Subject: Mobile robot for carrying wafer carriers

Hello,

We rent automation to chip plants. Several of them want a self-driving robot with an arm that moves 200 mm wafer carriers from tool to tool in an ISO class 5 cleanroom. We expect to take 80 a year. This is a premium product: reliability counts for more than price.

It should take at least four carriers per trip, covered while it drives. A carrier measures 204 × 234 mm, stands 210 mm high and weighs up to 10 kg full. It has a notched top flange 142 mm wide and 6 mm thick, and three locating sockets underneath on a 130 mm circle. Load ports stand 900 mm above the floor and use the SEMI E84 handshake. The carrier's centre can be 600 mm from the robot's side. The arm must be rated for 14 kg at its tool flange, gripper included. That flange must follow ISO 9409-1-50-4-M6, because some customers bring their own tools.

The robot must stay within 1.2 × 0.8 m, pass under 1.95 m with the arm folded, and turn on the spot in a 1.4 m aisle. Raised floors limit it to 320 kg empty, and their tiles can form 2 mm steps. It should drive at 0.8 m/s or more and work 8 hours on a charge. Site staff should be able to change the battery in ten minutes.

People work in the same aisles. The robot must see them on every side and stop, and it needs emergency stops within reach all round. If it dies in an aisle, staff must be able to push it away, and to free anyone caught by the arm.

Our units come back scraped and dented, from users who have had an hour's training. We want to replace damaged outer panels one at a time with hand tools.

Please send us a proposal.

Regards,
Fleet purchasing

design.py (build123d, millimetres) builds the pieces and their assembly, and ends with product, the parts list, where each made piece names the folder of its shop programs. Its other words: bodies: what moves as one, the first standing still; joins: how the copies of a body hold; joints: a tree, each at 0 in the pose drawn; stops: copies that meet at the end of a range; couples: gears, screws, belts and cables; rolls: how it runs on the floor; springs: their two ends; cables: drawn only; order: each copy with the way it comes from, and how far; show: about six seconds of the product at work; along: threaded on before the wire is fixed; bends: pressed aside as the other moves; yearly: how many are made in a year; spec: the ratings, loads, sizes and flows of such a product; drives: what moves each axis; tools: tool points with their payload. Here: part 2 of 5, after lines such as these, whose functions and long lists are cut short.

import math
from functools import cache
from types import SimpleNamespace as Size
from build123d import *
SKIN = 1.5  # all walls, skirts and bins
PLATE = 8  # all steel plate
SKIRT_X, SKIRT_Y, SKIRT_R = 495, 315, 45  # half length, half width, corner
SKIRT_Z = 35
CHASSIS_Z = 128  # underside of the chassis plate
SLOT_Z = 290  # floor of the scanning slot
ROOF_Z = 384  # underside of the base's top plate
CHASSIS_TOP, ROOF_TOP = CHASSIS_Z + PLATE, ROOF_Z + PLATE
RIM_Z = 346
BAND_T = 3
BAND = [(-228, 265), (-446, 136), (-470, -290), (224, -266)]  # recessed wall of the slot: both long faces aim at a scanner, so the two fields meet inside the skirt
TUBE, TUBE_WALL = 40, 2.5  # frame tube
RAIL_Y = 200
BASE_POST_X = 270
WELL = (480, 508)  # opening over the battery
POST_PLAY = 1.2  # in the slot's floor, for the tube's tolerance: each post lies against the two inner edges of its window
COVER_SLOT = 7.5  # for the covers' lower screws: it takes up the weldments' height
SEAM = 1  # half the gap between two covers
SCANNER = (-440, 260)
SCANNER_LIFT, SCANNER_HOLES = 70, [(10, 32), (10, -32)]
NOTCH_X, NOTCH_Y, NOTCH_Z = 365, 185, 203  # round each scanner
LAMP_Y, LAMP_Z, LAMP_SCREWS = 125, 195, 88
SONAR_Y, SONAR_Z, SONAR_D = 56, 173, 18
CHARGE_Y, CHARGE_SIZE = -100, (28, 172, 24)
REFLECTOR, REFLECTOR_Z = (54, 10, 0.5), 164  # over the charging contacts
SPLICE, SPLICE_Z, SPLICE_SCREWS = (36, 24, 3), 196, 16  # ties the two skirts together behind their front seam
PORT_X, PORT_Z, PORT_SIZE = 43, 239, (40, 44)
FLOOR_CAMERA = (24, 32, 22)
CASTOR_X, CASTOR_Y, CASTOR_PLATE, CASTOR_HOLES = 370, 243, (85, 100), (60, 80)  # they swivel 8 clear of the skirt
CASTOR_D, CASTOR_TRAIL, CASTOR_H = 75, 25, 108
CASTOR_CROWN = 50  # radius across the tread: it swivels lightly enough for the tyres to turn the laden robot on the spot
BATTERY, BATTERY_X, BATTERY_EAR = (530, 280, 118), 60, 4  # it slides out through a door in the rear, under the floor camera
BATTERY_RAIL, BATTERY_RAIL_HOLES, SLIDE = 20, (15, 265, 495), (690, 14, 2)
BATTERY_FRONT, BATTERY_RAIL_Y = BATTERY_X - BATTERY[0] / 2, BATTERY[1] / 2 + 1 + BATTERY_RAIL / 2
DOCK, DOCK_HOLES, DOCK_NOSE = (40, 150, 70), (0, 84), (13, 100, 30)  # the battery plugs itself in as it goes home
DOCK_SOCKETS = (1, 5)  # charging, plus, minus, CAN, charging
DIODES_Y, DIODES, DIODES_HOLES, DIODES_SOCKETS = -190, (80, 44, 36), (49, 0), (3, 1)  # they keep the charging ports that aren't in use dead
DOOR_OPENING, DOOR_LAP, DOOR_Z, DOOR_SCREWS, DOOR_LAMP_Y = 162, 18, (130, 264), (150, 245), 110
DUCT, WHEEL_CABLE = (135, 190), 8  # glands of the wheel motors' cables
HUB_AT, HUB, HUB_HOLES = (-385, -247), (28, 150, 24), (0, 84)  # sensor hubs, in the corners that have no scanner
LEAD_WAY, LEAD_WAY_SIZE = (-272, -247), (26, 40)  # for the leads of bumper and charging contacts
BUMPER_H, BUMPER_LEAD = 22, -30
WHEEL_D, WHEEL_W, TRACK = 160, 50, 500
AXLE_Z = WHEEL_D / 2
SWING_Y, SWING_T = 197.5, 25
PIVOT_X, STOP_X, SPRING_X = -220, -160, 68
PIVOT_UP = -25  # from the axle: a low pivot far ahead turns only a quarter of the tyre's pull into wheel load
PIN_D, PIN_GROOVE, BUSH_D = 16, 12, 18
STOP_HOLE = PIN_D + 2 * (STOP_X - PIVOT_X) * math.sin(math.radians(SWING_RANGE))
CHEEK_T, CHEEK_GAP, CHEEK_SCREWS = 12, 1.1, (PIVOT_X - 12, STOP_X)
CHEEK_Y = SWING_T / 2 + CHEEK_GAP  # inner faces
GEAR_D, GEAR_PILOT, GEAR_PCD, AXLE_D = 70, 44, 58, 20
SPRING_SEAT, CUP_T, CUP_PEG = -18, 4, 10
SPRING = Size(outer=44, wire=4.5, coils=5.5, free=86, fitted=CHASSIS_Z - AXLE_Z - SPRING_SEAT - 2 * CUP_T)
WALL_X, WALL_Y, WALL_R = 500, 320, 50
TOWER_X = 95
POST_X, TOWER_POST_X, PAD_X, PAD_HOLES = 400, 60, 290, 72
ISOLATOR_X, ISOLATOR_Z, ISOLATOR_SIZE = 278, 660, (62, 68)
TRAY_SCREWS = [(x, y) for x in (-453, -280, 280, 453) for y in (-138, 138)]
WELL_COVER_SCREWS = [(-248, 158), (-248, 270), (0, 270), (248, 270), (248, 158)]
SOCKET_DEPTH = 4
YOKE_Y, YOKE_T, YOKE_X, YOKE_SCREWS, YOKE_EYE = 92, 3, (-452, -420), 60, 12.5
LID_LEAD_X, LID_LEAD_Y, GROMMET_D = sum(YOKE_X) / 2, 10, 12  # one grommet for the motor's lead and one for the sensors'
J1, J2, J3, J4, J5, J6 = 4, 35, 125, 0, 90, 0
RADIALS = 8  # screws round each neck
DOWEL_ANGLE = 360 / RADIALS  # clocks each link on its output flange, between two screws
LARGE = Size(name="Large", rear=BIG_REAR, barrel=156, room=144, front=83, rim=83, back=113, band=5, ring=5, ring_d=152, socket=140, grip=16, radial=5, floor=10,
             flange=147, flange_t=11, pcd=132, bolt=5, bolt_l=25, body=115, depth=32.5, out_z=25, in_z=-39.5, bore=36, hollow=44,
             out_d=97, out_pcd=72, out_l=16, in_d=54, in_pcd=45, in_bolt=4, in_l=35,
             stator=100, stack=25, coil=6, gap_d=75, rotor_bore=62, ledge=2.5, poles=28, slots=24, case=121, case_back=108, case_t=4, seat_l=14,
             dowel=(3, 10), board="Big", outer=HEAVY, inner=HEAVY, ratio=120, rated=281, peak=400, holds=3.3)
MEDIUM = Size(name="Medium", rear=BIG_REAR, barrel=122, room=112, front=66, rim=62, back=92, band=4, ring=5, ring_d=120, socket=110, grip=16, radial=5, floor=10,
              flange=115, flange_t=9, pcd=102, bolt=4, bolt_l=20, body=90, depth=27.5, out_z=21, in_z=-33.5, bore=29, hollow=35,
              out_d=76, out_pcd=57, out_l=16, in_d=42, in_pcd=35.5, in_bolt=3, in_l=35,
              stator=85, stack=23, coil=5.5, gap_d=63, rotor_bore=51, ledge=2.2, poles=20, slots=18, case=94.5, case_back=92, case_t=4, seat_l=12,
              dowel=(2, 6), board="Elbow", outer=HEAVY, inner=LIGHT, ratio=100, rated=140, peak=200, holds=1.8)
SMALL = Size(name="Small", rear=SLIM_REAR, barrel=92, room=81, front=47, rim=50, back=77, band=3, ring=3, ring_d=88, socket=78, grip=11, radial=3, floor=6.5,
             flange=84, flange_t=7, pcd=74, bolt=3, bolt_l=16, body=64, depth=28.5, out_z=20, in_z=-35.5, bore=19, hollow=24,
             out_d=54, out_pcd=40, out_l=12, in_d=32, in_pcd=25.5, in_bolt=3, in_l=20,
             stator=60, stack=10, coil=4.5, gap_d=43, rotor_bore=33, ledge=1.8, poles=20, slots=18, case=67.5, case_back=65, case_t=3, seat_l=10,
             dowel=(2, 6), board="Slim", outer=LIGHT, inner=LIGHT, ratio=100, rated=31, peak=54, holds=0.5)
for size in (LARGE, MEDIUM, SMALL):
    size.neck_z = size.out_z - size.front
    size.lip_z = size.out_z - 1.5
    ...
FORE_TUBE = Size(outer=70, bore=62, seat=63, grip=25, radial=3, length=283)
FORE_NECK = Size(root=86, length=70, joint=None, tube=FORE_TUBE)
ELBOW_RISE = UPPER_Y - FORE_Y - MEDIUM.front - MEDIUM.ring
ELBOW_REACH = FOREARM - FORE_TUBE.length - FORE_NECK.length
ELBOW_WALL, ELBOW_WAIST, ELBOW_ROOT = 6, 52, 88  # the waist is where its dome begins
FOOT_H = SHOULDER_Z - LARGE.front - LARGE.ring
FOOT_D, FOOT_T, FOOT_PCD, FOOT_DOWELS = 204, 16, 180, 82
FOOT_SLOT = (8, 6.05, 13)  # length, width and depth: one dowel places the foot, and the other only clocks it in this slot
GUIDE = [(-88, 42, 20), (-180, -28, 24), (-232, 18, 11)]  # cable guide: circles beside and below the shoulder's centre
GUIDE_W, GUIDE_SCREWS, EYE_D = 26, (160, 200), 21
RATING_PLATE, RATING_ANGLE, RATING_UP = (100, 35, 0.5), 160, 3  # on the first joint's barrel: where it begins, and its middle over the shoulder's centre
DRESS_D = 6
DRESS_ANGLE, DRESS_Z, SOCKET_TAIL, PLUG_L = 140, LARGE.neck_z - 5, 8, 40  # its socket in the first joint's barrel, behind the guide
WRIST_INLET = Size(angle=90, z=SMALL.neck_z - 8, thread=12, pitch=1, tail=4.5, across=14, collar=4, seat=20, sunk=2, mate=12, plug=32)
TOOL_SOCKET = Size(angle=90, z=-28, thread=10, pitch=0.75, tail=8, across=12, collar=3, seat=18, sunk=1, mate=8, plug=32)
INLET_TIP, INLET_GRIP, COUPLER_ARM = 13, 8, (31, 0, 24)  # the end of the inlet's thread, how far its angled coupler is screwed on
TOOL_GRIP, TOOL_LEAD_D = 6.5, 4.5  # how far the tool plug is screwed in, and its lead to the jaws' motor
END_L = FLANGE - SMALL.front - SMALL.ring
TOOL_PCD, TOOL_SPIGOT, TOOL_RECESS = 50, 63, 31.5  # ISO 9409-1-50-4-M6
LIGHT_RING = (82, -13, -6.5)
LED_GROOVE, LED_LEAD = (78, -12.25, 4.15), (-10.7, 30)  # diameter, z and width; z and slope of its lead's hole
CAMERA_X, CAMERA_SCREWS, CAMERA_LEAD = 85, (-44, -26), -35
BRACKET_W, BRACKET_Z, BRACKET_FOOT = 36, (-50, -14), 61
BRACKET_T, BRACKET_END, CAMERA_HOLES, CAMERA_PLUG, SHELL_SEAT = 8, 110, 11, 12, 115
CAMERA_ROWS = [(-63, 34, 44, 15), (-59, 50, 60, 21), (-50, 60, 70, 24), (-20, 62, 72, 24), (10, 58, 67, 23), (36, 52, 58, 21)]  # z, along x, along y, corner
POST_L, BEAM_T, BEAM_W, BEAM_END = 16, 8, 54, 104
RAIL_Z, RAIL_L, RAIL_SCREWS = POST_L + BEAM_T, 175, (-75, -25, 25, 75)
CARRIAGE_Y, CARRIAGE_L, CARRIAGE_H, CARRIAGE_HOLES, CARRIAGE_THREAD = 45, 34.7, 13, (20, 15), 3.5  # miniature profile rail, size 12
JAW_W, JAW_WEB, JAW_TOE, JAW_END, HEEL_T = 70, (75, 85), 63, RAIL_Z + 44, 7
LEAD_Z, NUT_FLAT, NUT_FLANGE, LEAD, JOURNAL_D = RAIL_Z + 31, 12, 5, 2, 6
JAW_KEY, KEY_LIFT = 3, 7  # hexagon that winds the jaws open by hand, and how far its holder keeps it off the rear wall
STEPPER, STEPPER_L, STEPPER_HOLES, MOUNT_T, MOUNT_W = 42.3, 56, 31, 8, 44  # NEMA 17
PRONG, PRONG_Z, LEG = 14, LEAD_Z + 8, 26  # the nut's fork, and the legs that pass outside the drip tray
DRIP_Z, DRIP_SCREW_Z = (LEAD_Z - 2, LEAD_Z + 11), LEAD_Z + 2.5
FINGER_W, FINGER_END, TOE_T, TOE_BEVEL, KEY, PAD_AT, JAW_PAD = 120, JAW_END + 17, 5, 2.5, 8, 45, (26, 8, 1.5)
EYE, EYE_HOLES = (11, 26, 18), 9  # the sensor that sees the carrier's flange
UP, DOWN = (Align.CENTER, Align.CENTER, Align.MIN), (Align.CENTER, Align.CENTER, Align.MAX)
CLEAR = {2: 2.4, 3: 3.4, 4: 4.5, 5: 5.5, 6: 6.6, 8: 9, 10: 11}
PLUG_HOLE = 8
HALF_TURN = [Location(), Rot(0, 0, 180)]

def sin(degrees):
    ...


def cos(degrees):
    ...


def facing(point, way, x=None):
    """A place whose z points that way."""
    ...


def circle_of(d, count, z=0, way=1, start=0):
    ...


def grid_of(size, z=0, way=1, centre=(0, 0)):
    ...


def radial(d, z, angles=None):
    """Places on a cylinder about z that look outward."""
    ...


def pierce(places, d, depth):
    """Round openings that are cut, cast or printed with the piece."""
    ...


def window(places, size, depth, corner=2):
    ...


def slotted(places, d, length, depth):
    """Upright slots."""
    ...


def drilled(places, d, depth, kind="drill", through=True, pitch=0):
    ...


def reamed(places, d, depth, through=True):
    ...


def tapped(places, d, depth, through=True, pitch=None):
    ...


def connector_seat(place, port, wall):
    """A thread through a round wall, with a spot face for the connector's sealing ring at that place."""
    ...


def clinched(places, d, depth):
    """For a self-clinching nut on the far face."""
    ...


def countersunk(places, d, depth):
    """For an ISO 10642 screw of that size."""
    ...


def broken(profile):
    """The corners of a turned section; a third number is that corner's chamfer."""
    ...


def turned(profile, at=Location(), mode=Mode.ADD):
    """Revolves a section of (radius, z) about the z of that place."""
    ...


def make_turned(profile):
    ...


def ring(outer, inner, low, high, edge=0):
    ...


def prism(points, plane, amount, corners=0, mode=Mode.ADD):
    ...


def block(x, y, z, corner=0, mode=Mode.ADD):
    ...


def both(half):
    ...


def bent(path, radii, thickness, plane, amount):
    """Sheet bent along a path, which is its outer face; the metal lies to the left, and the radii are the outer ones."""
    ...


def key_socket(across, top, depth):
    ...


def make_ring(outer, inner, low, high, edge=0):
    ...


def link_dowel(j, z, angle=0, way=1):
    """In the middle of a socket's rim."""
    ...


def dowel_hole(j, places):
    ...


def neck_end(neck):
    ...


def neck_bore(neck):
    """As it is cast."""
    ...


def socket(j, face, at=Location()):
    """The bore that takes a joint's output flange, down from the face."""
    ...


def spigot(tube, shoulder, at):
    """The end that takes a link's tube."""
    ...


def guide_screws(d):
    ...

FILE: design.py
def link_tube_profile(tube):
    r, seat, bore, grip = tube.outer / 2, tube.seat / 2, tube.bore / 2, tube.grip + 1
    return [(seat, 0, 0.5), (r, 0, 0.5), (r, tube.length, 0.5), (seat, tube.length, 0.5), (seat, tube.length - grip), (bore, tube.length - grip - 1), (bore, grip + 1), (seat, grip)]


def make_link_tube(tube):
    with BuildPart() as link:
        turned(link_tube_profile(tube))
        for z in (tube.grip / 2, tube.length - tube.grip / 2):
            countersunk(radial(tube.outer, z), tube.radial, (tube.outer - tube.seat) / 2 + 0.2)
    return link.part


ELBOW_MOUTH = facing((0, 0, 0), (0, 0, -1), (1, 0, 0))
ELBOW_END = facing((0, 0, ELBOW_RISE), (1, 0, 0), (0, 0, 1))


def elbow_dome(wall, low):
    r = MEDIUM.neck_d / 2 - wall
    with BuildSketch(Plane.XZ) as section:
        with BuildLine():
            Polyline((0, ELBOW_WAIST + r), (0, low), (r, low), (r, ELBOW_WAIST))
            CenterArc((0, ELBOW_WAIST), r, 0, 90)
        make_face()
    revolve(section.sketch, Axis.Z)


def elbow_skin():
    """Dome and neck, blended, and longer than they end."""
    r, tip = neck_end(FORE_NECK) / 2, ELBOW_REACH + FORE_TUBE.grip + 20
    with BuildPart() as skin:
        elbow_dome(0, -20)
        turned([(0, 0), (ELBOW_ROOT / 2, 0), (r, ELBOW_REACH), (r, tip), (0, tip)], ELBOW_END * Rot(0, 0, 180))
        fillet([e for e in skin.edges() if e.geom_type == GeomType.BSPLINE], 6)
    return skin.part


def elbow_room(past=1):
    bore, tip = neck_bore(FORE_NECK) / 2, ELBOW_REACH + FORE_TUBE.grip + past
    with BuildPart() as room:
        elbow_dome(ELBOW_WALL, -past)
        turned([(0, 0), (ELBOW_ROOT / 2 - ELBOW_WALL, 0), (neck_end(FORE_NECK) / 2 - ELBOW_WALL + 1, ELBOW_REACH - 14), (bore, ELBOW_REACH - 4), (bore, tip), (0, tip)], ELBOW_END * Rot(0, 0, 180))
    return room.part


def elbow_screws():
    return [ELBOW_MOUTH * p for p in radial(MEDIUM.neck_d, -MEDIUM.grip / 2)]


def make_elbow():
    skin, room = elbow_skin(), elbow_room()
    with BuildPart() as elbow:
        add(skin)
        add(room, mode=Mode.SUBTRACT)
        socket(MEDIUM, 0, ELBOW_MOUTH)
        spigot(FORE_TUBE, ELBOW_REACH, ELBOW_END)
        countersunk(elbow_screws(), MEDIUM.radial, (MEDIUM.neck_d - MEDIUM.socket) / 2 + 0.3)
        dowel_hole(MEDIUM, [ELBOW_MOUTH * p for p in link_dowel(MEDIUM, 0)])
    return elbow.part


def foot_bolts(z):
    return circle_of(FOOT_PCD, 4, z, start=45)


def foot_dowels(z, way=1):
    return [facing((0, y, z), (0, 0, way)) for y in both(FOOT_DOWELS)]


def foot_screws():
    return radial(LARGE.neck_d, FOOT_H - LARGE.grip / 2, [J1 + 360 * (k + 0.5) / RADIALS for k in range(RADIALS)])


def foot_profile():
    r, bore = LARGE.neck_d / 2, LARGE.socket / 2
    return [(bore - 2, 0, 0.5), (FOOT_D / 2, 0, 0.5), (FOOT_D / 2, FOOT_T, 1), (r + 4, FOOT_T), (r, FOOT_T + 12), (r, FOOT_H, 0.4), (bore, FOOT_H, 0.5), (bore, FOOT_H - LARGE.grip), (bore - 2, FOOT_H - LARGE.grip)]


def make_foot():
    with BuildPart() as foot:
        turned(foot_profile())
        drilled(foot_bolts(FOOT_T), CLEAR[10], FOOT_T)
        placing, clocking = foot_dowels(0, -1)
        reamed([placing], 6.03, FOOT_T)
        with BuildSketch(Plane.XY) as slot, Locations(clocking.position):
            SlotOverall(*FOOT_SLOT[:2], rotation=90)
        extrude(slot.sketch, FOOT_SLOT[2], mode=Mode.SUBTRACT)
        countersunk(foot_screws(), LARGE.radial, (LARGE.neck_d - LARGE.socket) / 2 + 0.3)
        dowel_hole(LARGE, link_dowel(LARGE, FOOT_H, J1))
    return foot.part


def make_cable_guide():
    """On the first joint's barrel, opposite the neck; the outside cable runs through its eye."""
    z, r = LARGE.neck_z, LARGE.barrel / 2
    with BuildPart() as guide:
        with BuildSketch(Plane.XZ):
            for (x0, z0, r0), (x1, z1, r1) in zip(GUIDE, GUIDE[1:]):
                SlotCenterPoint(((x0 + x1) / 2, z + (z0 + z1) / 2), (x1, z + z1), 2 * min(r0, r1) - 2)
            with Locations((GUIDE[1][0], z + GUIDE[1][1])):
                Circle(GUIDE[1][2])
        extrude(amount=GUIDE_W / 2, both=True)
        with BuildSketch(Plane.XZ):  # saddle
            Polygon(*ring(2 * r + 12, 2 * r - 4, z + GUIDE[0][1] - 26, z + GUIDE[0][1] + 22), align=None)
        add(Rot(0, 0, 152) * revolve(axis=Axis.Z, revolution_arc=56, mode=Mode.PRIVATE))
        Cylinder(r, 400, mode=Mode.SUBTRACT)
        pierce(guide_screws(2 * r + 12), CLEAR[4], 7)
        pierce([facing((x, GUIDE_W / 2, z + down), (0, 1, 0)) for x, down, size in GUIDE[1:2]], EYE_D, GUIDE_W)
    return guide.part


def make_rating_plate():
    (length, height, thickness), z = RATING_PLATE, LARGE.neck_z - RATING_UP
    with BuildPart() as plate:
        with BuildSketch(Plane.XZ.rotated((0, 0, RATING_ANGLE))):
            Polygon(*ring(LARGE.barrel + 2 * thickness, LARGE.barrel, z - height / 2, z + height / 2), align=None)
        revolve(axis=Axis.Z, revolution_arc=math.degrees(2 * length / LARGE.barrel))
    return plate.part


def make_dress_socket():  # M12 to IEC 61076-2-101, with an M16 x 1.5 tail
    with BuildPart() as unit:
        with BuildSketch():
            RegularPolygon(8.5, 6, major_radius=False)
        extrude(amount=4)
        Cylinder(8, SOCKET_TAIL, align=DOWN)
        pierce([Pos(0, 0, 4)], 12, 8)
    return unit.part


def make_dress_plug():
    return make_turned([(0, -3.5), (6, -3.5, 0.4), (6, 4), (7.5, 4, 0.5), (7.5, 12, 0.5), (7, 12), (7, 26), (4.5, PLUG_L), (0, PLUG_L)])


def connector_shell(port):
    with BuildSketch() as collar:
        RegularPolygon(port.across / 2, 6, major_radius=False)
    extrude(collar.sketch, port.collar)
    turned([(0, -port.tail), (port.thread / 2, -port.tail, 0.5), (port.thread / 2, 0), (0, 0)])


def make_wrist_inlet():  # M12 with pins, to IEC 61076-2-101
    port = WRIST_INLET
    with BuildPart() as unit:
        connector_shell(port)
        turned([(0, port.collar), (port.mate / 2, port.collar), (port.mate / 2, INLET_TIP, 0.5), (0, INLET_TIP)])
    return unit.part


def make_dress_coupler():
    """Angled, so that the cable lies close along the forearm; its ring nut is drawn as one with it."""
    r, mouth, top, arm = WRIST_INLET.mate / 2, INLET_TIP - INLET_GRIP, WRIST_INLET.plug, COUPLER_ARM[0]
    with BuildPart() as coupler:
        turned([(0, INLET_TIP), (r, INLET_TIP), (r, mouth, 0.4), (7.5, mouth, 0.5), (7.5, 17, 0.3), (7, 17), (7, top, 1.5), (0, top)])
        turned([(0, -arm), (5.5, -arm), (5.5, -12), (4.5, 0), (0, 0)], facing(COUPLER_ARM, (1, 0, 0)))
    return coupler.part


def make_strap(tube):
    """Hook-and-loop strap whose padded eye grips the outside cable, so that each service loop keeps its length."""
    r = tube.outer / 2
    with BuildPart() as strap:
        with BuildSketch():
            Circle(r + 1.5)
            with Locations((r + 8, 0)):
                Circle(7.5)
            Circle(r, mode=Mode.SUBTRACT)
            with Locations((r + 8, 0)):
                Circle(DRESS_D / 2, mode=Mode.SUBTRACT)
        extrude(amount=6, both=True)
    return strap.part


# ================================================================ end module, camera and gripper
def tool_holes(z, way=1):
    return circle_of(TOOL_PCD, 4, z, way, 45)


def tool_dowel(z, way=1):
    return [facing((-TOOL_PCD / 2, 0, z), (0, 0, way))]


def end_screws():
    return radial(SMALL.neck_d, SMALL.grip / 2 - END_L, [J6 + 360 * (k + 0.5) / RADIALS for k in range(RADIALS)])


def camera_screws(r):
    return [facing((r, 0, z), (1, 0, 0)) for z in CAMERA_SCREWS]


def end_module_profile():
    r, bore, (step, low, high), (floor, z, width) = SMALL.neck_d / 2, SMALL.socket / 2, LIGHT_RING, LED_GROOVE
    return [(0, -16), (r - 7, -16), (r - 7, SMALL.grip - END_L), (bore, SMALL.grip - END_L), (bore, -END_L, 0.5), (r, -END_L, 0.4), (r, low, 0.3), (step / 2, low),
            (step / 2, z), (floor / 2, z), (floor / 2, z + width), (step / 2, z + width), (step / 2, high, 0.5),
            (TOOL_SPIGOT / 2 - 0.01, high), (TOOL_SPIGOT / 2 - 0.01, 0, 1), (TOOL_RECESS / 2 + 0.01, 0, 1), (TOOL_RECESS / 2 + 0.01, -6.2), (0, -6.2)]


def led_lead():
    return facing((LED_GROOVE[0] / 2, 0, LED_LEAD[0]), (cos(LED_LEAD[1]), 0, sin(LED_LEAD[1])))


def tool_socket():
    return radial(SMALL.neck_d - 2 * TOOL_SOCKET.sunk, TOOL_SOCKET.z, [TOOL_SOCKET.angle])[0]


def make_end_module():
    r = SMALL.neck_d / 2
    with BuildPart() as module:
        turned(end_module_profile())
        tapped(tool_holes(0), 6, 16)
        reamed(tool_dowel(0), 6.01, 6.2, through=False)
        countersunk(end_screws(), SMALL.radial, r - SMALL.socket / 2 + 0.3)
        dowel_hole(SMALL, link_dowel(SMALL, -END_L, J6 + DOWEL_ANGLE, -1))
        tapped(camera_screws(r), 4, 7.2)
        drilled([facing((r, 0, CAMERA_LEAD), (1, 0, 0))], 8, 7.4)
        drilled([led_lead()], 2.5, 13)
        connector_seat(tool_socket(), TOOL_SOCKET, 7)
    return module.part


def make_tool_socket():  # M8 to IEC 61076-2-104
    port = TOOL_SOCKET
    with BuildPart() as unit:
        connector_shell(port)
        pierce([Pos(0, 0, port.collar)], port.mate, TOOL_GRIP + 0.5)
    return unit.part


def make_tool_plug():
    r, face, end = TOOL_SOCKET.mate / 2, TOOL_SOCKET.collar, TOOL_SOCKET.plug
    return make_turned([(0, face - TOOL_GRIP), (r, face - TOOL_GRIP, 0.4), (r, face), (5, face, 0.5), (5, 10, 0.3), (4.5, 10), (4.5, 22), (3.3, end), (0, end)])


def make_light_strip():
    floor, z, width = LED_GROOVE
    return make_ring(floor + 3, floor, z + 0.55, z + width - 0.6)


def make_light_ring():
    return make_ring(SMALL.neck_d, LIGHT_RING[0] + 0.1, *LIGHT_RING[1:], 0.3)


def camera_loft(wall):
    with BuildPart() as body:
        for k, (z, x, y, corner) in enumerate(CAMERA_ROWS):
            with BuildSketch(Plane((CAMERA_X, 0, z + wall * (1 if k < 2 else -1 if k == len(CAMERA_ROWS) - 1 else 0)))):
                RectangleRounded(x - 2 * wall, y - 2 * wall, corner - wall)
        loft()
    return body.part


def back_screws(z, x=CAMERA_X, way=-1):
    return grid_of((0, 2 * CAMERA_HOLES), z, way, (x, 0))


def shell_screws(x):
    return [facing((x, y, BRACKET_Z[1] - BRACKET_T / 2), (1, 0, 0)) for y in both(CAMERA_HOLES)]


def make_camera_bracket():
    """Its hollow foot lies on the end module, and its shelf carries the camera and, at its end, the housing."""
    r, (top, seat) = SMALL.neck_d / 2, BRACKET_Z
    with BuildPart() as bracket:
        block((r - 6, BRACKET_END), both(BRACKET_W / 2), BRACKET_Z)
        Cylinder(r, 2 * END_L, mode=Mode.SUBTRACT)
        block((BRACKET_FOOT, BRACKET_END), both(BRACKET_W / 2), (top, seat - BRACKET_T), mode=Mode.SUBTRACT)
        drilled(camera_screws(BRACKET_FOOT), CLEAR[4], BRACKET_FOOT - r + 0.5)
        drilled([facing((BRACKET_FOOT, 0, CAMERA_LEAD), (1, 0, 0))], 8, BRACKET_FOOT - r + 0.5)
        drilled([Pos(CAMERA_X, 0, seat)], CAMERA_PLUG, BRACKET_T)
        drilled(back_screws(seat, way=1), CLEAR[3], BRACKET_T)
        tapped(shell_screws(BRACKET_END), 3, 9, through=False)
    return bracket.part


def make_camera_housing():
    """A cover only: it stands clear of the camera."""
    outside, inside, (top, seat) = camera_loft(0), camera_loft(2.5), BRACKET_Z
    with BuildPart() as housing:
        add(outside)
        add(inside, mode=Mode.SUBTRACT)
        block((BRACKET_END, SHELL_SEAT - 0.5), both(CAMERA_HOLES + 4), (seat - BRACKET_T, seat))
        window([facing((BRACKET_FOOT, 0, (top + seat) / 2), (1, 0, 0), (0, 1, 0))], (BRACKET_W + 0.8, seat - top + 0.8), 10, 0.5)
        pierce(shell_screws(SHELL_SEAT + 2), 6.5, 2)
        pierce(shell_screws(SHELL_SEAT), CLEAR[3], SHELL_SEAT - BRACKET_END)
        pierce(back_screws(CAMERA_ROWS[0][0]), PLUG_HOLE, 6)  # for the driver
        pierce([Pos(CAMERA_X, 0, CAMERA_ROWS[-1][0])], 43, 4)
    return housing.part


CAMERA_BACK = BRACKET_Z[1] - CAMERA_ROWS[-1][0]


def make_camera():
    """Camera with lens and ring light; z = 0 is the housing's lower face."""
    with BuildPart() as camera:
        turned([(0, -18), (14, -18), (14, -5), (21, -5), (21, 0.5), (23, 0.5), (23, 2, 0.6), (11, 2), (10, 0), (0, 0)])
        block(both(14.5), both(14.5), (CAMERA_BACK, -18), 2)
        pierce(back_screws(CAMERA_BACK, 0), 3, 5)
    return camera.part


def tool_post_profile():
    return [(0, -5), (TOOL_RECESS / 2 - 0.01, -5, 0.8), (TOOL_RECESS / 2 - 0.01, 0), (TOOL_SPIGOT / 2, 0, 0.5), (TOOL_SPIGOT / 2, POST_L, 0.5), (16, POST_L, 0.5), (16, 4), (0, 4)]


def make_tool_post():
    with BuildPart() as post:
        turned(tool_post_profile())
        drilled(tool_holes(POST_L), CLEAR[6], POST_L)
        reamed(tool_dowel(0, -1), 6, 7, through=False)
    return post.part


def rail_screws(z):
    return [facing((0, y, z), (0, 0, 1)) for y in RAIL_SCREWS]


def mount_screws(y):
    return [facing((x, y, POST_L + BEAM_T / 2), (0, 1, 0)) for x in both(14)]


def stepper_screws(y, way=-1):
    return [facing((x, y, LEAD_Z + z), (0, way, 0)) for x in both(STEPPER_HOLES / 2) for z in both(STEPPER_HOLES / 2)]


def carriage_screws(z, y=0):
    return grid_of(CARRIAGE_HOLES, z, centre=(0, y))


def eye_screws(x):
    return [facing((-x, y, POST_L + BEAM_T / 2), (-1, 0, 0)) for y in both(EYE_HOLES)]


def drip_screws(x):
    return [facing((k * x, BEAM_END + MOUNT_T / 2, DRIP_SCREW_Z), (k, 0, 0)) for k in (-1, 1)]


def finger_screws(z):
    return grid_of((LEG + JAW_W / 2, 0), z, centre=(0, sum(JAW_WEB) / 2))


def make_beam():
    with BuildPart() as beam:
        block(both(BEAM_W / 2), both(BEAM_END), (POST_L, RAIL_Z), 4)
        countersunk(tool_holes(RAIL_Z), 6, BEAM_T)
        tapped(rail_screws(RAIL_Z), 3, BEAM_T)
        tapped(twice(mount_screws(BEAM_END)), 4, 10, through=False)
        tapped(eye_screws(BEAM_W / 2), 3, 7, through=False)
    return beam.part


def beam_end(top):
    """A plate across the beam's end, which also carries the drip tray."""
    half = MOUNT_W / 2
    prism([(-half, POST_L), (half, POST_L), (half, top), (-half, top)], Plane.XZ.offset(-BEAM_END), -MOUNT_T, 3)
    drilled(mount_screws(BEAM_END + MOUNT_T), CLEAR[4], MOUNT_T)
    tapped(drip_screws(half), 3, 6, through=False)


def make_motor_mount():
    top = LEAD_Z + MOUNT_W / 2
    with BuildPart() as mount:
        beam_end(top)
        window([facing((0, BEAM_END + MOUNT_T, top), (0, 1, 0), (1, 0, 0))], (10, MOUNT_W + 10), MOUNT_T, 4.9)  # the lead screw drops in
        pierce([facing((0, BEAM_END + MOUNT_T, LEAD_Z), (0, 1, 0))], 22.1, 2.5)
        drilled(stepper_screws(BEAM_END + MOUNT_T, 1), CLEAR[3], MOUNT_T)
    return mount.part


def make_end_block():
    with BuildPart() as plate:
        beam_end(PRONG_Z + 1)
        reamed([facing((0, BEAM_END + MOUNT_T, LEAD_Z), (0, 1, 0))], JOURNAL_D + 2, MOUNT_T)
    return plate.part


def make_drip_tray():
    """Keeps the screw's and the rail's grease and wear off the carrier."""
    half, (rim, floor), end = MOUNT_W / 2 + SKIN, DRIP_Z, BEAM_END + MOUNT_T
    with BuildPart() as tray:
        bent([(half, rim), (half, floor), (-half, floor), (-half, rim)], [2 * SKIN] * 2, SKIN, Plane.XZ.offset(-end), 2 * end)
        for k in (-1, 1):
            block(both(half), (k * (BEAM_END - 0.5), k * end), (floor - 2 * SKIN - 1, floor), mode=Mode.SUBTRACT)
        pierce(twice(drip_screws(half)), CLEAR[3], SKIN)
    return tray.part


JAW_HEEL = RAIL_Z + CARRIAGE_H + HEEL_T
JAW_GROOVES = [  # middle, width and floor: over the prongs, for the nut, and for the drip tray's sides
    (0, 2 * LEG, PRONG_Z), (0, NUT_FLAT + 0.1, LEAD_Z - NUT_FLAT / 2 - 0.5), *[(x, LEG - PRONG, DRIP_Z[0] - 1) for x in both((LEG + PRONG) / 2)]]


def make_jaw():
    with BuildPart() as jaw:
        block(both(JAW_W / 2), (CARRIAGE_Y - 14, JAW_WEB[1]), (JAW_HEEL - HEEL_T, JAW_HEEL))
        block(both(JAW_W / 2), JAW_WEB, (JAW_HEEL, JAW_END))
        for x, width, floor in JAW_GROOVES:
            block((x - width / 2, x + width / 2), JAW_WEB, (floor, JAW_END), mode=Mode.SUBTRACT)
        drilled(carriage_screws(JAW_HEEL, CARRIAGE_Y), CLEAR[3], HEEL_T)
        tapped(finger_screws(JAW_END), 3, 10, through=False)
    return jaw.part


def make_finger():
    """Its bevelled toe goes under the carrier's flange, and its key into the flange's notch."""
    half, (inner, outer), toe = FINGER_W / 2, JAW_WEB, FINGER_END - TOE_T
    with BuildPart() as finger:
        block(both(half), (JAW_TOE, outer), (toe, FINGER_END))
        with BuildSketch(Plane.XY.offset(JAW_END)) as wall:
            Polygon((-half, inner), (-KEY, inner), (0, inner - KEY), (KEY, inner), (half, inner), (half, outer), (-half, outer), align=None)
            fillet(wall.vertices().filter_by(lambda v: abs(v.X) <= KEY), 3.2)
        extrude(amount=toe - JAW_END)
        chamfer(finger.edges().filter_by(Axis.X).group_by(Axis.Y)[0].sort_by(Axis.Z)[0], TOE_BEVEL)
        countersunk(finger_screws(FINGER_END), 3, FINGER_END - JAW_END)
    return finger.part


def make_jaw_pad():
    x, y, z = JAW_PAD
    with BuildPart() as pad:
        block(both(x / 2), (JAW_WEB[0] - 1 - y, JAW_WEB[0] - 1), (FINGER_END - TOE_T - z, FINGER_END - TOE_T))
    return pad.part


def make_flange_sensor():
    x, y, z = EYE
    with BuildPart() as sensor:
        block((-BEAM_W / 2 - x, -BEAM_W / 2), both(y / 2), (POST_L + 0.5, POST_L + 0.5 + z), 1)
        pierce(grid_of((0, 8), POST_L + 0.5 + z, centre=(-BEAM_W / 2 - x / 2, 0)), 5, 0.5)  # lenses
        pierce(eye_screws(BEAM_W / 2 + x), 3.2, x)
    return sensor.part


def make_rail():
    with BuildPart() as rail:
        block(both(6), both(RAIL_L / 2), (0, 8))
        for x in both(6):
            block((x - 1, x + 1), both(RAIL_L), (4.5, 6.5), mode=Mode.SUBTRACT)
        pierce(rail_screws(8), 3.5, 8)
        pierce(rail_screws(8), 6, 4.5)
    return rail.part


def make_carriage():
    with BuildPart() as carriage:
        block(both(13.5), both(CARRIAGE_L / 2), (3, CARRIAGE_H), 1)
        block(both(6.05), both(CARRIAGE_L), (0, 8.1), mode=Mode.SUBTRACT)
        for x in both(6):
            block((x - 0.95, x + 0.95), both(CARRIAGE_L / 2), (4.55, 6.45))
        pierce(carriage_screws(CARRIAGE_H), 3, CARRIAGE_THREAD)
    return carriage.part


def make_stepper():
    """z runs along the screw, from the motor's face."""
    with BuildPart() as motor:
        block(both(STEPPER / 2), both(STEPPER / 2), (-STEPPER_L, 0))
        chamfer(motor.edges().filter_by(Axis.Z), 4)
        turned(ring(22, 8, 0, 2))
        pierce([Pos(0, 0, 2)], 8.1, STEPPER_L - 4)
        pierce(grid_of((STEPPER_HOLES, STEPPER_HOLES)), 3, 4.5)
    return motor.part


def make_lead_screw():
    """The socket in its free end takes the key that opens the jaws without power."""
    r, shoulder = JOURNAL_D / 2 - 0.01, 2 * BEAM_END + MOUNT_T - 0.5
    end = shoulder + MOUNT_T
    with BuildPart() as screw:
        turned([(0, 6.2 - STEPPER_L), (4, 6.2 - STEPPER_L), (4, shoulder, 0.5), (r, shoulder), (r, end, 0.5), (0, end)])
        key_socket(JAW_KEY, end, 5)
    return screw.part


def make_jaw_key():
    """Hexagon blade with a round grip; z = 0 is the middle of its holder, behind which a bead catches."""
    with BuildPart() as key:
        with BuildSketch(Plane.XY.offset(-25)):
            RegularPolygon(JAW_KEY / 2, 6, major_radius=False)
        extrude(amount=36)
        turned([(0, 8), (6, 8, 0.5), (6, 38, 1), (0, 38)])
        turned([(0, -10.5), (1.2, -10.5), (2, -8.7), (1.3, -8), (0, -8)])
    return key.part


def make_key_holder():
    with BuildPart() as holder:
        block((-KEY_LIFT, 4), both(5), both(8))
        key_socket(JAW_KEY + 0.04, 9, 18)
        block((0, 5), both(0.5), both(9), mode=Mode.SUBTRACT)  # it springs open for the key's bead
    return holder.part


def make_lead_nut():
    """Square-waisted nut that floats in the jaw's fork."""
    half = (JAW_WEB[1] - JAW_WEB[0]) / 2 + 0.03
    with BuildPart() as nut:
        block(both(NUT_FLAT / 2), both(NUT_FLAT / 2), both(half))
        for z in (half, -half - NUT_FLANGE):
            block(both(8), both(8), (z, z + NUT_FLANGE), 2)
        Hole(4.05)
    return nut.part


# ================================================================ base
def flat_plate(half_x, half_y, corner, top, thickness=PLATE):
    block(both(half_x), both(half_y), (top - thickness, top), corner)


def on_front(y, z, x):
    return facing((-x, y, z), (-1, 0, 0), (0, -1, 0))


def on_rear(y, z, x):
    return facing((x, y, z), (1, 0, 0), (0, 1, 0))

def on_side(x, z, y):
    return facing((x, -y, z), (0, -1, 0), (1, 0, 0))


def twice(places):
    """These places, and the same on the opposite side of the robot."""
    return [turn * p for turn in HALF_TURN for p in places]


def inward(places, depth):
    return [p * Pos(0, 0, -depth) for p in places]


def skirt_screws(upper):
    """Of the right-hand skirt, into the edge of the slot's floor or of the chassis plate."""
    z, ends, side = (SLOT_Z - PLATE / 2, (-40, -165), (-420, -140, 140, 340)) if upper else (CHASSIS_Z + PLATE / 2, (-215,), (-420, -220, 220, 420))
    return [f(y, z, SKIRT_X) for f in (on_front, on_rear) for y in ends] + [on_side(x, z, SKIRT_Y) for x in side]


def wall_screws(z, middle=False):
    """Of the cabinet's front half."""
    side = [on_side(x, z, WALL_Y) for x in (-420, -120)]
    far = [Rot(0, 0, 180) * on_side(x, z, WALL_Y) for x in (420, 120)]
    return [on_front(y, z, WALL_X) for y in (-250, -170, -120, 60, 250)] + side + far + middle * tower_screws(z)


def tower_screws(z):
    return [on_side(x, z, WALL_Y) for x in both(TOWER_X - 25)]


BASE_POSTS = [(x, y) for x in both(BASE_POST_X) for y in both(RAIL_Y)]
CASTORS = [Pos(x, y, CASTOR_H) for x in both(CASTOR_X) for y in both(CASTOR_Y)]
WHEEL_GLANDS = [Pos(DUCT[0], y, CHASSIS_TOP) for y in both(DUCT[1])]
SCANNER_PLACE = Pos(*SCANNER, CHASSIS_TOP + SCANNER_LIFT) * Rot(0, 0, 135)
CHARGE_PLACE = Pos(SKIN - SKIRT_X + CHARGE_SIZE[0] / 2, CHARGE_Y, CHASSIS_Z)
FLOOR_CAMERA_PLACE = Pos(SKIN - SKIRT_X + FLOOR_CAMERA[0] / 2, 0, SLOT_Z - PLATE)
HUB_PLACE = Pos(*HUB_AT, CHASSIS_TOP) * Rot(0, 0, -90)
DOCK_PLACE = Pos(BATTERY_FRONT - 1 - DOCK[0] / 2, 0, CHASSIS_TOP)
DIODES_PLACE = Pos(0, DIODES_Y, CHASSIS_TOP)
BATTERY_RAILS = [facing((BATTERY_FRONT, y, CHASSIS_TOP + BATTERY_RAIL / 2), (1, 0, 0), (0, 0, 1)) for y in both(BATTERY_RAIL_Y)]
PADS = [(x, y) for x in both(PAD_X) for y in both(RAIL_Y)]


def castor_holes(z):
    return grid_of(CASTOR_HOLES, z, -1)


def scanner_screws(z):
    return [SCANNER_PLACE * facing((*p, z), (0, 0, -1)) for p in SCANNER_HOLES]


def charge_screws(z):
    return grid_of((0, CHARGE_SIZE[1] - 20), z, -1, (5, 0))


def floor_camera_screws(z):
    return grid_of((0, FLOOR_CAMERA[1] + 12), z, -1, (3, 0))


def hub_screws(z):
    return [HUB_PLACE * p for p in grid_of((0, 2 * HUB_HOLES[1]), z)]


def dock_screws(z):
    return [DOCK_PLACE * p for p in grid_of((0, 2 * DOCK_HOLES[1]), z)]


def diodes_screws(z):
    return [DIODES_PLACE * p for p in grid_of((2 * DIODES_HOLES[0], 0), z)]


def battery_rail_screws(x):
    """About the rail's own z."""
    return [facing((x, 0, z), (1, 0, 0)) for z in BATTERY_RAIL_HOLES]


def cheek_screws():
    return [Pos(x, side * SWING_Y + k * (CHEEK_Y + CHEEK_T / 2), CHASSIS_TOP) for side in (-1, 1) for k in (-1, 1) for x in CHEEK_SCREWS]


def pad_screws(z):
    return [p for centre in PADS for p in grid_of((0, PAD_HOLES), z, centre=centre)]


def well_cover_screws(z):
    return [Pos(*p, z) for p in WELL_COVER_SCREWS]


def make_chassis_plate():
    with BuildPart() as plate:
        flat_plate(SKIRT_X - SKIN, SKIRT_Y - SKIN, SKIRT_R, CHASSIS_TOP)
        window([Pos(0, y, CHASSIS_TOP) for y in both(TRACK / 2)], (WHEEL_D - 8, WHEEL_W + 10), PLATE, 6)
        window([Pos(0, 0, CHASSIS_TOP)], (340, 250), PLATE, 20)
        window([Pos(x, 0, CHASSIS_TOP) for x in both(355)], (170, 250), PLATE, 20)
        window(twice([Pos(*LEAD_WAY, CHASSIS_TOP)]), LEAD_WAY_SIZE, PLATE, 10)
        tapped(WHEEL_GLANDS, 16, PLATE)
        reamed([Pos(SPRING_X, y, CHASSIS_TOP) for y in both(SWING_Y)], CUP_PEG, PLATE)
        drilled(cheek_screws(), CLEAR[6], PLATE)
        drilled(twice(scanner_screws(-SCANNER_LIFT - PLATE)), CLEAR[6], PLATE)
        tapped([c * p for c in CASTORS for p in castor_holes(CHASSIS_Z - CASTOR_H)], 8, PLATE)
        tapped([rail * p for rail in BATTERY_RAILS for p in battery_rail_screws(-BATTERY_RAIL / 2)], 6, PLATE)
        tapped(twice(hub_screws(0) + diodes_screws(0)) + dock_screws(0), 4, PLATE)
        tapped(twice([CHARGE_PLACE * p for p in charge_screws(0)]), 4, PLATE)
        tapped(inward(twice(skirt_screws(False)), SKIN), 4, 8, through=False)
    return plate.part


def make_frame_tube(length):
    with BuildPart() as tube:
        with BuildSketch():
            RectangleRounded(TUBE, TUBE, 2 * TUBE_WALL)
            RectangleRounded(TUBE - 2 * TUBE_WALL, TUBE - 2 * TUBE_WALL, TUBE_WALL, mode=Mode.SUBTRACT)
        extrude(amount=length)
        drilled([facing((TUBE / 2, 0, length / 4), (1, 0, 0))], 4, TUBE_WALL)  # vent for welding
    return tube.part


def make_base_post():
    return make_frame_tube(ROOF_Z - CHASSIS_TOP)


def make_slot_floor():
    with BuildPart() as plate:
        flat_plate(SKIRT_X - SKIN, SKIRT_Y - SKIN, SKIRT_R, SLOT_Z)
        for k in (-1, 1):
            notch = [(-WALL_X, NOTCH_Y), (-430, NOTCH_Y), (-NOTCH_X, 250), (-NOTCH_X, WALL_Y), (-WALL_X, WALL_Y)]
            prism([(k * x, k * y) for x, y in notch], Plane.XY.offset(SLOT_Z), -PLATE, mode=Mode.SUBTRACT)
            prism([(k * x, k * y) for x, y in ((-432, 100), (-445, -265), (-315, -265), (-315, 185))], Plane.XY.offset(SLOT_Z), -PLATE, 10, Mode.SUBTRACT)
        window([Pos(0, 0, SLOT_Z)], WELL, PLATE, 15)
        window([Pos(*(v + math.copysign(POST_PLAY / 2 - 0.05, v) for v in p), SLOT_Z) for p in BASE_POSTS], (TUBE + POST_PLAY, TUBE + POST_PLAY), PLATE, 4)
        tapped(twice([FLOOR_CAMERA_PLACE * p for p in floor_camera_screws(0)]), 3, PLATE)
        tapped(inward(twice(skirt_screws(True)), SKIN), 4, 8, through=False)
    return plate.part


def make_slot_wall():
    with BuildPart() as wall:
        bent(BAND, (2 * BAND_T + 1, 30), BAND_T, Plane.XY.offset(SLOT_Z), ROOF_Z - SLOT_Z)
    return wall.part


def make_base_roof():
    with BuildPart() as plate:
        flat_plate(WALL_X - 2 * SKIN, WALL_Y - 2 * SKIN, WALL_R - 2, ROOF_TOP)
        window([Pos(0, 0, ROOF_TOP)], WELL, PLATE, 15)
        window([Pos(x, 0, ROOF_TOP) for x in both(385)], (110, 220), PLATE, 15)
        tapped(pad_screws(ROOF_TOP), 8, PLATE)
        tapped([Pos(*p, ROOF_TOP) for p in TRAY_SCREWS] + twice(well_cover_screws(ROOF_TOP)), 4, PLATE)
        tapped(inward(twice(wall_screws(ROOF_Z + PLATE / 2, True)), 2 * SKIN), 4, 8, through=False)
    return plate.part


def half_round(half_x, half_y):
    """The way of a cover from the middle of the front, along the right side, to the middle of the rear."""
    return [(-half_x, -SEAM), (-half_x, -half_y), (half_x, -half_y), (half_x, -SEAM)]


ENDS = {-1: on_front, 1: on_rear}
DOOR_LAMPS = [on_rear(y, LAMP_Z, SKIRT_X + SKIN) for y in both(DOOR_LAMP_Y)]
DOOR_SONARS = [on_rear(y, SONAR_Z, SKIRT_X + SKIN) for y in both(SONAR_Y)]
PORT = on_side(PORT_X, PORT_Z, SKIRT_Y)
SPLICE_PLACE = on_front(0, SPLICE_Z, SKIRT_X - SKIN)
BUMPER_HOLE = on_front(BUMPER_LEAD, SKIRT_Z + BUMPER_H / 2, SKIRT_X)


def lamp_screws(z):
    return grid_of((LAMP_SCREWS, 0), z)


def skirt_lamp(door):
    """door: the sign of x at the skirt's end that has the battery's opening. Lamp and sonar are at the other end."""
    return ENDS[-door](-LAMP_Y, LAMP_Z, SKIRT_X)


def skirt_sonar(door):
    return ENDS[-door](-SONAR_Y, SONAR_Z, SKIRT_X)


def splice_screw(door):
    return ENDS[-door](-SPLICE_SCREWS / 2, SPLICE_Z, SKIRT_X)


def door_screws(door, x):
    return [ENDS[door](-DOOR_OPENING - DOOR_LAP / 2, z, x) for z in DOOR_SCREWS]


def make_skirt(door):
    peepholes = {1: [(-174, 158), (-144, 155)], -1: [(-174, 156), (-174, 116)]}[door]
    camera = SLOT_Z - PLATE - FLOOR_CAMERA[2]
    with BuildPart() as skirt:
        bent(half_round(SKIRT_X, SKIRT_Y), (SKIRT_R, SKIRT_R), SKIN, Plane.XY.offset(SKIRT_Z), SLOT_Z - SKIRT_Z)
        block((NOTCH_X, WALL_X), (-WALL_Y, -NOTCH_Y), (NOTCH_Z, SLOT_Z), mode=Mode.SUBTRACT)
        block(both(WALL_X), both(FLOOR_CAMERA[1] / 2), (camera, SLOT_Z - PLATE), mode=Mode.SUBTRACT)
        block((0, door * WALL_X), (-DOOR_OPENING, 0), (CHASSIS_TOP, camera), mode=Mode.SUBTRACT)
        window([on_front(CHARGE_Y, CHASSIS_Z - CHARGE_SIZE[2] / 2, SKIRT_X)], CHARGE_SIZE[1:], SKIN, 3)
        window([f(-238, 147, SKIRT_X) for f in (on_front, on_rear)], (12, 62), SKIN, 5)
        window([on_side(x, 213, SKIRT_Y) for x in both(320)], (12, 72), SKIN, 5)
        window([PORT], PORT_SIZE, SKIN)
        pierce([*(ENDS[-door](y, z, SKIRT_X) for y, z in peepholes), on_side(192, 256, SKIRT_Y), on_side(-425, 216, SKIRT_Y)], 14, SKIN)
        pierce([skirt_sonar(door)], SONAR_D, SKIN)
        pierce([skirt_lamp(door), BUMPER_HOLE], 10, SKIN)
        pierce([*skirt_screws(True), splice_screw(door)], CLEAR[4], SKIN)
        slotted(skirt_screws(False), CLEAR[4], COVER_SLOT, SKIN)
        clinched([skirt_lamp(door) * p for p in lamp_screws(0)], 3, SKIN)
        clinched(door_screws(door, SKIRT_X), 4, SKIN)
    return skirt.part


def make_skirt_splice():
    x, y, z = SPLICE
    with BuildPart() as splice:
        flat_plate(x / 2, y / 2, 4, 0, z)
        tapped(grid_of((SPLICE_SCREWS, 0)), 4, z)
    return splice.part


def make_reflector():
    x, y, z = REFLECTOR
    with BuildPart() as reflector:
        flat_plate(x / 2, y / 2, 2, z, z)
    return reflector.part


BATTERY_DOOR_SCREWS = door_screws(1, SKIRT_X + SKIN) + [HALF_TURN[1] * p for p in door_screws(-1, SKIRT_X + SKIN)]


def make_battery_door():
    half, (low, high) = DOOR_OPENING + DOOR_LAP, DOOR_Z
    with BuildPart() as door:
        prism([(-half, low), (half, low), (half, high), (-half, high)], Plane.YZ.offset(SKIRT_X), SKIN, 5)
        pierce(DOOR_SONARS, SONAR_D, SKIN)
        pierce(DOOR_LAMPS, 10, SKIN)
        pierce(BATTERY_DOOR_SCREWS, CLEAR[4], SKIN)
        clinched([lamp * p for lamp in DOOR_LAMPS for p in lamp_screws(0)], 3, SKIN)
    return door.part


def make_bumper():
    """Rubber switch edge along the skirt's foot."""
    with BuildPart() as bumper:
        bent(half_round(SKIRT_X + 8, SKIRT_Y + 8), (SKIRT_R + 8, SKIRT_R + 8), 8, Plane.XY.offset(SKIRT_Z), BUMPER_H)
    return bumper.part


def make_rim():
    """Dark band above the scanning slot. Its screw holes are open at the top, so that it drops out once the screws are loosened."""
    rise = PLATE / 2 + 4  # from the screws to its top edge
    with BuildPart() as rim:
        bent(half_round(WALL_X - SKIN, WALL_Y - SKIN), (WALL_R - SKIN, WALL_R - SKIN), SKIN, Plane.XY.offset(RIM_Z), ROOF_TOP + 4 - RIM_Z)
        slotted([p * Pos(0, rise) for p in inward(twice(wall_screws(ROOF_Z + PLATE / 2, True)), SKIN) if p.position.Y < 0], CLEAR[4], 2 * rise + CLEAR[4], SKIN)
    return rim.part


def make_scanner():
    """z = 0 is its foot, and it looks along x."""
    with BuildPart() as scanner:
        Cylinder(50, 82, align=UP)
        block((-50, 0), both(50), (0, 82))
        fillet(scanner.edges().group_by(Axis.Z)[-1], 4)
        pierce([facing((*p, 0), (0, 0, -1)) for p in SCANNER_HOLES], 6, 14)
    return scanner.part


def make_scanner_hood():
    return make_turned([(0, 82), (36, 82), (36, 88), (46, 126), (46, 136, 3), (0, 136)])


def make_lamp():
    with BuildPart() as lamp:
        with BuildSketch():
            SlotOverall(LAMP_SCREWS + 14, 24)
        extrude(amount=3)
        with BuildSketch(Plane.XY.offset(3)):
            SlotOverall(LAMP_SCREWS - 9, 22)
        extrude(amount=7)
        fillet(lamp.edges().group_by(Axis.Z)[-1], 4)
        pierce(lamp_screws(3), CLEAR[3], 3)
    return lamp.part


def make_round_insert(d, rise, depth):
    """Sensor or button with a bezel and two catches, for a panel's hole of that size."""
    r = d / 2 - 0.1
    with BuildPart() as unit:
        turned([(0, -depth), (r, -depth, 0.8), (r, 0), (d / 2 + 2, 0), (d / 2 + 2, rise, 1), (d / 2 - 2, rise), (d / 2 - 2, rise - 0.6), (0, rise - 0.6)])
        catches(r, 3)
    return unit.part


def catches(half, width):
    for k in (-1, 1):
        prism([(k * (half - 1), -SKIN - 0.05), (k * (half + 0.6), -SKIN - 0.05), (k * (half - 1), -SKIN - 6)], Plane.XZ.offset(-width / 2), width)


def make_grommet():
    r = GROMMET_D / 2
    return make_turned([(3, -2), (r - 0.5, -2), (r + 0.8, -0.4), (r + 0.8, 0), (r + 0.15, 0), (r + 0.15, YOKE_T), (r + 2, YOKE_T), (r + 2, YOKE_T + 1.2, 0.4), (3, YOKE_T + 1.2, 0.8)])


def make_cable_gland():  # M16 x 1.5
    with BuildPart() as gland:
        turned([(WHEEL_CABLE / 2, -8), (8, -8), (8, 0), (7.6, 0), (7.6, 19), (9.5, 19), (9.5, 21.5), (7.6, 25), (WHEEL_CABLE / 2, 25)])
        for low, high in ((0, 3.5), (5.5, 19)):
            with BuildSketch(Plane.XY.offset(low)):
                RegularPolygon(9.5, 6, major_radius=False)
                Circle(7, mode=Mode.SUBTRACT)
            extrude(amount=high - low)
    return gland.part


def make_snap_in(size, rim, rise, depth, sunk=0.8):
    """Unit with a bezel and two catches, for a panel's cut-out of that size."""
    w, h = size[0] / 2 - 0.1, size[1] / 2 - 0.1
    with BuildPart() as unit:
        block(both(w), both(h), (-depth, 0), 2.2)
        block(both(w + rim), both(h + rim), (0, rise), 3)
        block(both(w - 2), both(h - 2), (rise - sunk, rise), 2, Mode.SUBTRACT)
        catches(w, 2 * h / 3)
    return unit.part


def make_isolator():
    body = make_snap_in(ISOLATOR_SIZE, 5, 5, 55)
    with BuildPart() as isolator:
        add(body)
        turned([(0, 4), (24, 4), (23, 12, 1), (0, 12)])
        block(both(5), both(26), (10, 24), 4)
    return isolator.part


def make_charge_block():
    """Two contact strips in an insulating block; z = 0 is its seat."""
    x, y, z = CHARGE_SIZE
    with BuildPart() as contacts:
        block(both(x / 2), both(y / 2), (-z, 0), 1)
        for k in (-1, 1):
            block((-x / 2, 1 - x / 2), (k * 8, k * 66), (6 - z, -6), mode=Mode.SUBTRACT)
        pierce(charge_screws(-z), CLEAR[4], z)
    return contacts.part


def make_floor_camera():
    x, y, z = FLOOR_CAMERA
    with BuildPart() as camera:
        block(both(x / 2), both(y / 2), (-z, 0), 1)
        block((-4, x / 2 - 2), both(y / 2 + 11), (-3, 0), 2)
        pierce([facing((-x / 2, k, -z / 2), (-1, 0, 0)) for k in both(8)], 9, 1)
        pierce(floor_camera_screws(-3), CLEAR[3], 3)
    return camera.part


def sockets(size, rows):
    """The floors of the sockets in a unit's lid."""
    return [Vector(size[0] * ((i + 0.5) / rows[0] - 0.5), size[1] * ((k + 0.5) / rows[1] - 0.5), size[2] - SOCKET_DEPTH) for i in range(rows[0]) for k in range(rows[1])]


def make_flanged_box(size, holes, rows, bolt=4, foot=3):
    """A unit as sold, with its mounting feet and its keyed sockets."""
    x, y, z = size
    with BuildPart() as unit:
        block(both(x / 2), both(y / 2), (0, z), 3)
        block(both(max(x / 2 - 3, holes[0] + 1.75 * bolt)), both(max(y / 2 - 3, holes[1] + 1.75 * bolt)), (0, foot), 2)
        half = min(0.35 * x / rows[0], 0.35 * y / rows[1], 9)
        with BuildSketch(Plane.XY.offset(z)), Locations(*[(p.X, p.Y) for p in sockets(size, rows)]):
            Polygon((-half, -half), (half, -half), (half, half / 2), (half / 2, half), (-half, half), align=None)
        extrude(amount=-SOCKET_DEPTH, mode=Mode.SUBTRACT)
        pierce(grid_of((2 * holes[0], 2 * holes[1]), foot), CLEAR[bolt], foot)
    return unit.part


def battery_screws(x):
    return [on_rear(y, CHASSIS_TOP + BATTERY_RAIL / 2, x) for y in both(BATTERY_RAIL_Y)]


def make_battery():
    """With its socket in front, and its handle and two ears behind."""
    x, y, z = BATTERY
    rear, low, (deep, wide, high), nose = BATTERY_FRONT + x, CHASSIS_TOP + SLIDE[2], DOCK_NOSE, CHASSIS_TOP + DOCK[2] / 2
    with BuildPart() as battery:
        block((BATTERY_FRONT, rear), both(y / 2), (low, low + z), 6)
        block((rear, rear + BATTERY_EAR), both(BATTERY_RAIL_Y + 9), (low, low + 30))
        block((rear - 10, rear + 45), both(70), (low + z / 2, low + z / 2 + 14), 10)
        block((rear, rear + 32), both(58), (low + z / 2, low + z / 2 + 14), 6, Mode.SUBTRACT)
        window([on_front(0, nose, -BATTERY_FRONT)], (wide + 1, high + 1), deep - 1)
        pierce(battery_screws(rear + BATTERY_EAR), CLEAR[6], BATTERY_EAR)
    return battery.part


def make_battery_dock():
    body, (deep, wide, high) = make_flanged_box(DOCK, DOCK_HOLES, DOCK_SOCKETS), DOCK_NOSE
    with BuildPart() as dock:
        add(body)
        with BuildSketch(Plane.YZ.offset(DOCK[0] / 2)), Locations((0, DOCK[2] / 2)):
            RectangleRounded(wide, high, 4)
        extrude(amount=deep)
        chamfer(dock.faces().sort_by(Axis.X)[-1].edges(), 3)
    return dock.part


def make_battery_rail():
    with BuildPart() as rail:
        block(both(BATTERY_RAIL / 2), both(BATTERY_RAIL / 2), (0, BATTERY[0]))
        drilled(battery_rail_screws(BATTERY_RAIL / 2), CLEAR[6], BATTERY_RAIL)
        tapped([Pos(0, 0, BATTERY[0])], 6, 15, through=False)
    return rail.part


def make_slide_strip():
    with BuildPart() as strip:
        block((0, SLIDE[0]), both(SLIDE[1] / 2), (0, SLIDE[2]))
    return strip.part


def make_sensor_hub():
    return make_flanged_box(HUB, HUB_HOLES, (1, 6))


def make_charging_diodes():
    return make_flanged_box(DIODES, DIODES_HOLES, DIODES_SOCKETS)


# ---------------------------------------------------------------- castors and wheel drives
def make_castor_pad():
    top = CHASSIS_Z - CASTOR_H
    with BuildPart() as pad:
        flat_plate(CASTOR_PLATE[0] / 2, CASTOR_PLATE[1] / 2, 7, top, top)
        drilled(castor_holes(0), CLEAR[8], top)
    return pad.part


def make_castor_plate():
    with BuildPart() as plate:
        flat_plate(CASTOR_PLATE[0] / 2, CASTOR_PLATE[1] / 2, 7, 0, 3)
        turned([(0, -3), (23, -3), (29, -7.5), (6, -7.5), (6, -15.7), (9, -15.7), (7, -18.7), (0, -18.7)])
        pierce(castor_holes(-3), 9, 3)
    return plate.part


def make_castor_fork():
    axle = (-CASTOR_TRAIL, CASTOR_D / 2 - CASTOR_H)
    with BuildPart() as fork:
        for y in (22, -24.5):
            prism([(30, -13), (-32, -13), (axle[0] - 13, axle[1]), (axle[0] - 8, axle[1] - 12), (axle[0] + 9, axle[1] - 10), (30, -24)], Plane.XZ.offset(-y), -2.5)
        turned([(6.1, -15.5), (32, -15.5), (32, -13), (29, -7.7), (6.1, -7.7)])
        with Locations(facing((axle[0], 0, axle[1]), (0, 1, 0))):
            Cylinder(5, 60)
    return fork.part


def make_castor_wheel():
    r = CASTOR_D / 2
    profile = [(5.1, -21.8), (11, -21.8), (11, -7), (r - 12, -7), (r - 12, -16), (r, -16, 4), (r, 16, 4), (r - 12, 16), (r - 12, 7), (11, 7), (11, 21.8), (5.1, 21.8)]
    with BuildPart() as wheel:
        with BuildSketch(Plane.XZ):
            Polygon(*broken(profile), align=None)
            with Locations((r - CASTOR_CROWN, 0)):
                Circle(CASTOR_CROWN, mode=Mode.INTERSECT)
        revolve(axis=Axis.Z)
    return wheel.part


def gear_screws(z):
    return circle_of(GEAR_PCD, 4, z, start=45)


def make_swing_arm():
    """x along the robot, y up, z along the wheel's axle."""
    half = SWING_T / 2
    with BuildPart() as arm:
        with BuildSketch(Plane.XY.offset(-half)) as outline:
            Polygon((PIVOT_X - 21, PIVOT_UP - 22), (STOP_X + 24, PIVOT_UP - 22), (-60, -36), (SPRING_X + 24, -36), (SPRING_X + 24, SPRING_SEAT), (37, SPRING_SEAT), (37, 20), (20, 36), (-20, 36),
                    (STOP_X, PIVOT_UP + 22), (PIVOT_X - 21, PIVOT_UP + 22), align=None)
            fillet(outline.vertices(), 8.2)
        extrude(amount=SWING_T)
        pierce([Pos(0, 0, half)], GEAR_PILOT + 0.03, SWING_T)
        pierce([Pos(STOP_X, PIVOT_UP, half)], STOP_HOLE, SWING_T)
        reamed([Pos(PIVOT_X, PIVOT_UP, half)], BUSH_D, SWING_T)
        drilled(gear_screws(half), CLEAR[6], SWING_T)
        reamed([facing((SPRING_X, SPRING_SEAT, 0), (0, 1, 0))], CUP_PEG, 36 + SPRING_SEAT)
    return arm.part


def make_pivot_cheek():
    top = CHASSIS_Z - AXLE_Z
    with BuildPart() as cheek:
        prism([(PIVOT_X - 24, PIVOT_UP - 20), (STOP_X + 18, PIVOT_UP - 20), (STOP_X + 18, top), (PIVOT_X - 24, top)], Plane.XY.offset(-CHEEK_T / 2), CHEEK_T, 4)
        reamed([Pos(x, PIVOT_UP, CHEEK_T / 2) for x in (PIVOT_X, STOP_X)], PIN_D, CHEEK_T)
        tapped([facing((x, top, 0), (0, 1, 0)) for x in CHEEK_SCREWS], 6, 14, through=False)
    return cheek.part


PIN_GRIP = CHEEK_Y + CHEEK_T + 0.1


def pivot_pin_profile():
    r, end = PIN_D / 2 - 0.02, PIN_GRIP + 5
    return [(0, -end), (r, -end, 1), (r, -PIN_GRIP - 1.5), (PIN_GROOVE / 2, -PIN_GRIP - 1.5), (PIN_GROOVE / 2, -PIN_GRIP), (r, -PIN_GRIP),
            (r, PIN_GRIP), (11, PIN_GRIP), (11, PIN_GRIP + 3, 0.5), (0, PIN_GRIP + 3)]


def make_pivot_pin():
    return make_turned(pivot_pin_profile())


def make_e_clip():  # DIN 6799
    with BuildPart() as clip:
        turned(ring(23, PIN_GROOVE, 0, 1.3))
        block((0, 12), both(5.2), (0, 1.3), mode=Mode.SUBTRACT)
    return clip.part


def spring_cup_profile():
    guide = SPRING.outer / 2 - SPRING.wire - 1
    return [(0, -7), (CUP_PEG / 2 + 0.015, -7, 0.5), (CUP_PEG / 2 + 0.015, 0), (22, 0, 0.4), (22, CUP_T, 0.4), (guide, CUP_T), (guide, CUP_T + 8, 1.5), (0, CUP_T + 8)]


def make_spring_cup():
    return make_turned(spring_cup_profile())


def make_wheel_spring():
    """Its envelope, as fitted."""
    return make_ring(SPRING.outer, SPRING.outer - 2 * SPRING.wire, 0, SPRING.fitted)


WHEEL_FACE = TRACK / 2 - SWING_Y - 14  # the axle's shoulder, from the swing arm's middle


def make_wheel_gear():
    """z = 0 is the swing arm's middle."""
    face = -SWING_T / 2
    with BuildPart() as gear:
        turned([(0, face - 62), (GEAR_D / 2, face - 62, 1), (GEAR_D / 2, face, 0.5), (GEAR_PILOT / 2, face), (GEAR_PILOT / 2, face + 20, 0.8), (13.1, face + 20), (13.1, face - 20), (0, face - 20)])
        pierce(gear_screws(face), 6, 12)
    return gear.part


def make_wheel_motor():
    face = -SWING_T / 2 - 62
    with BuildPart() as motor:
        block(both(30), both(30), (face - 115, face))
        chamfer(motor.edges().filter_by(Axis.Z), 7)
        block((30, 42), both(12), (face - 100, face - 76), 2)  # plug
    return motor.part
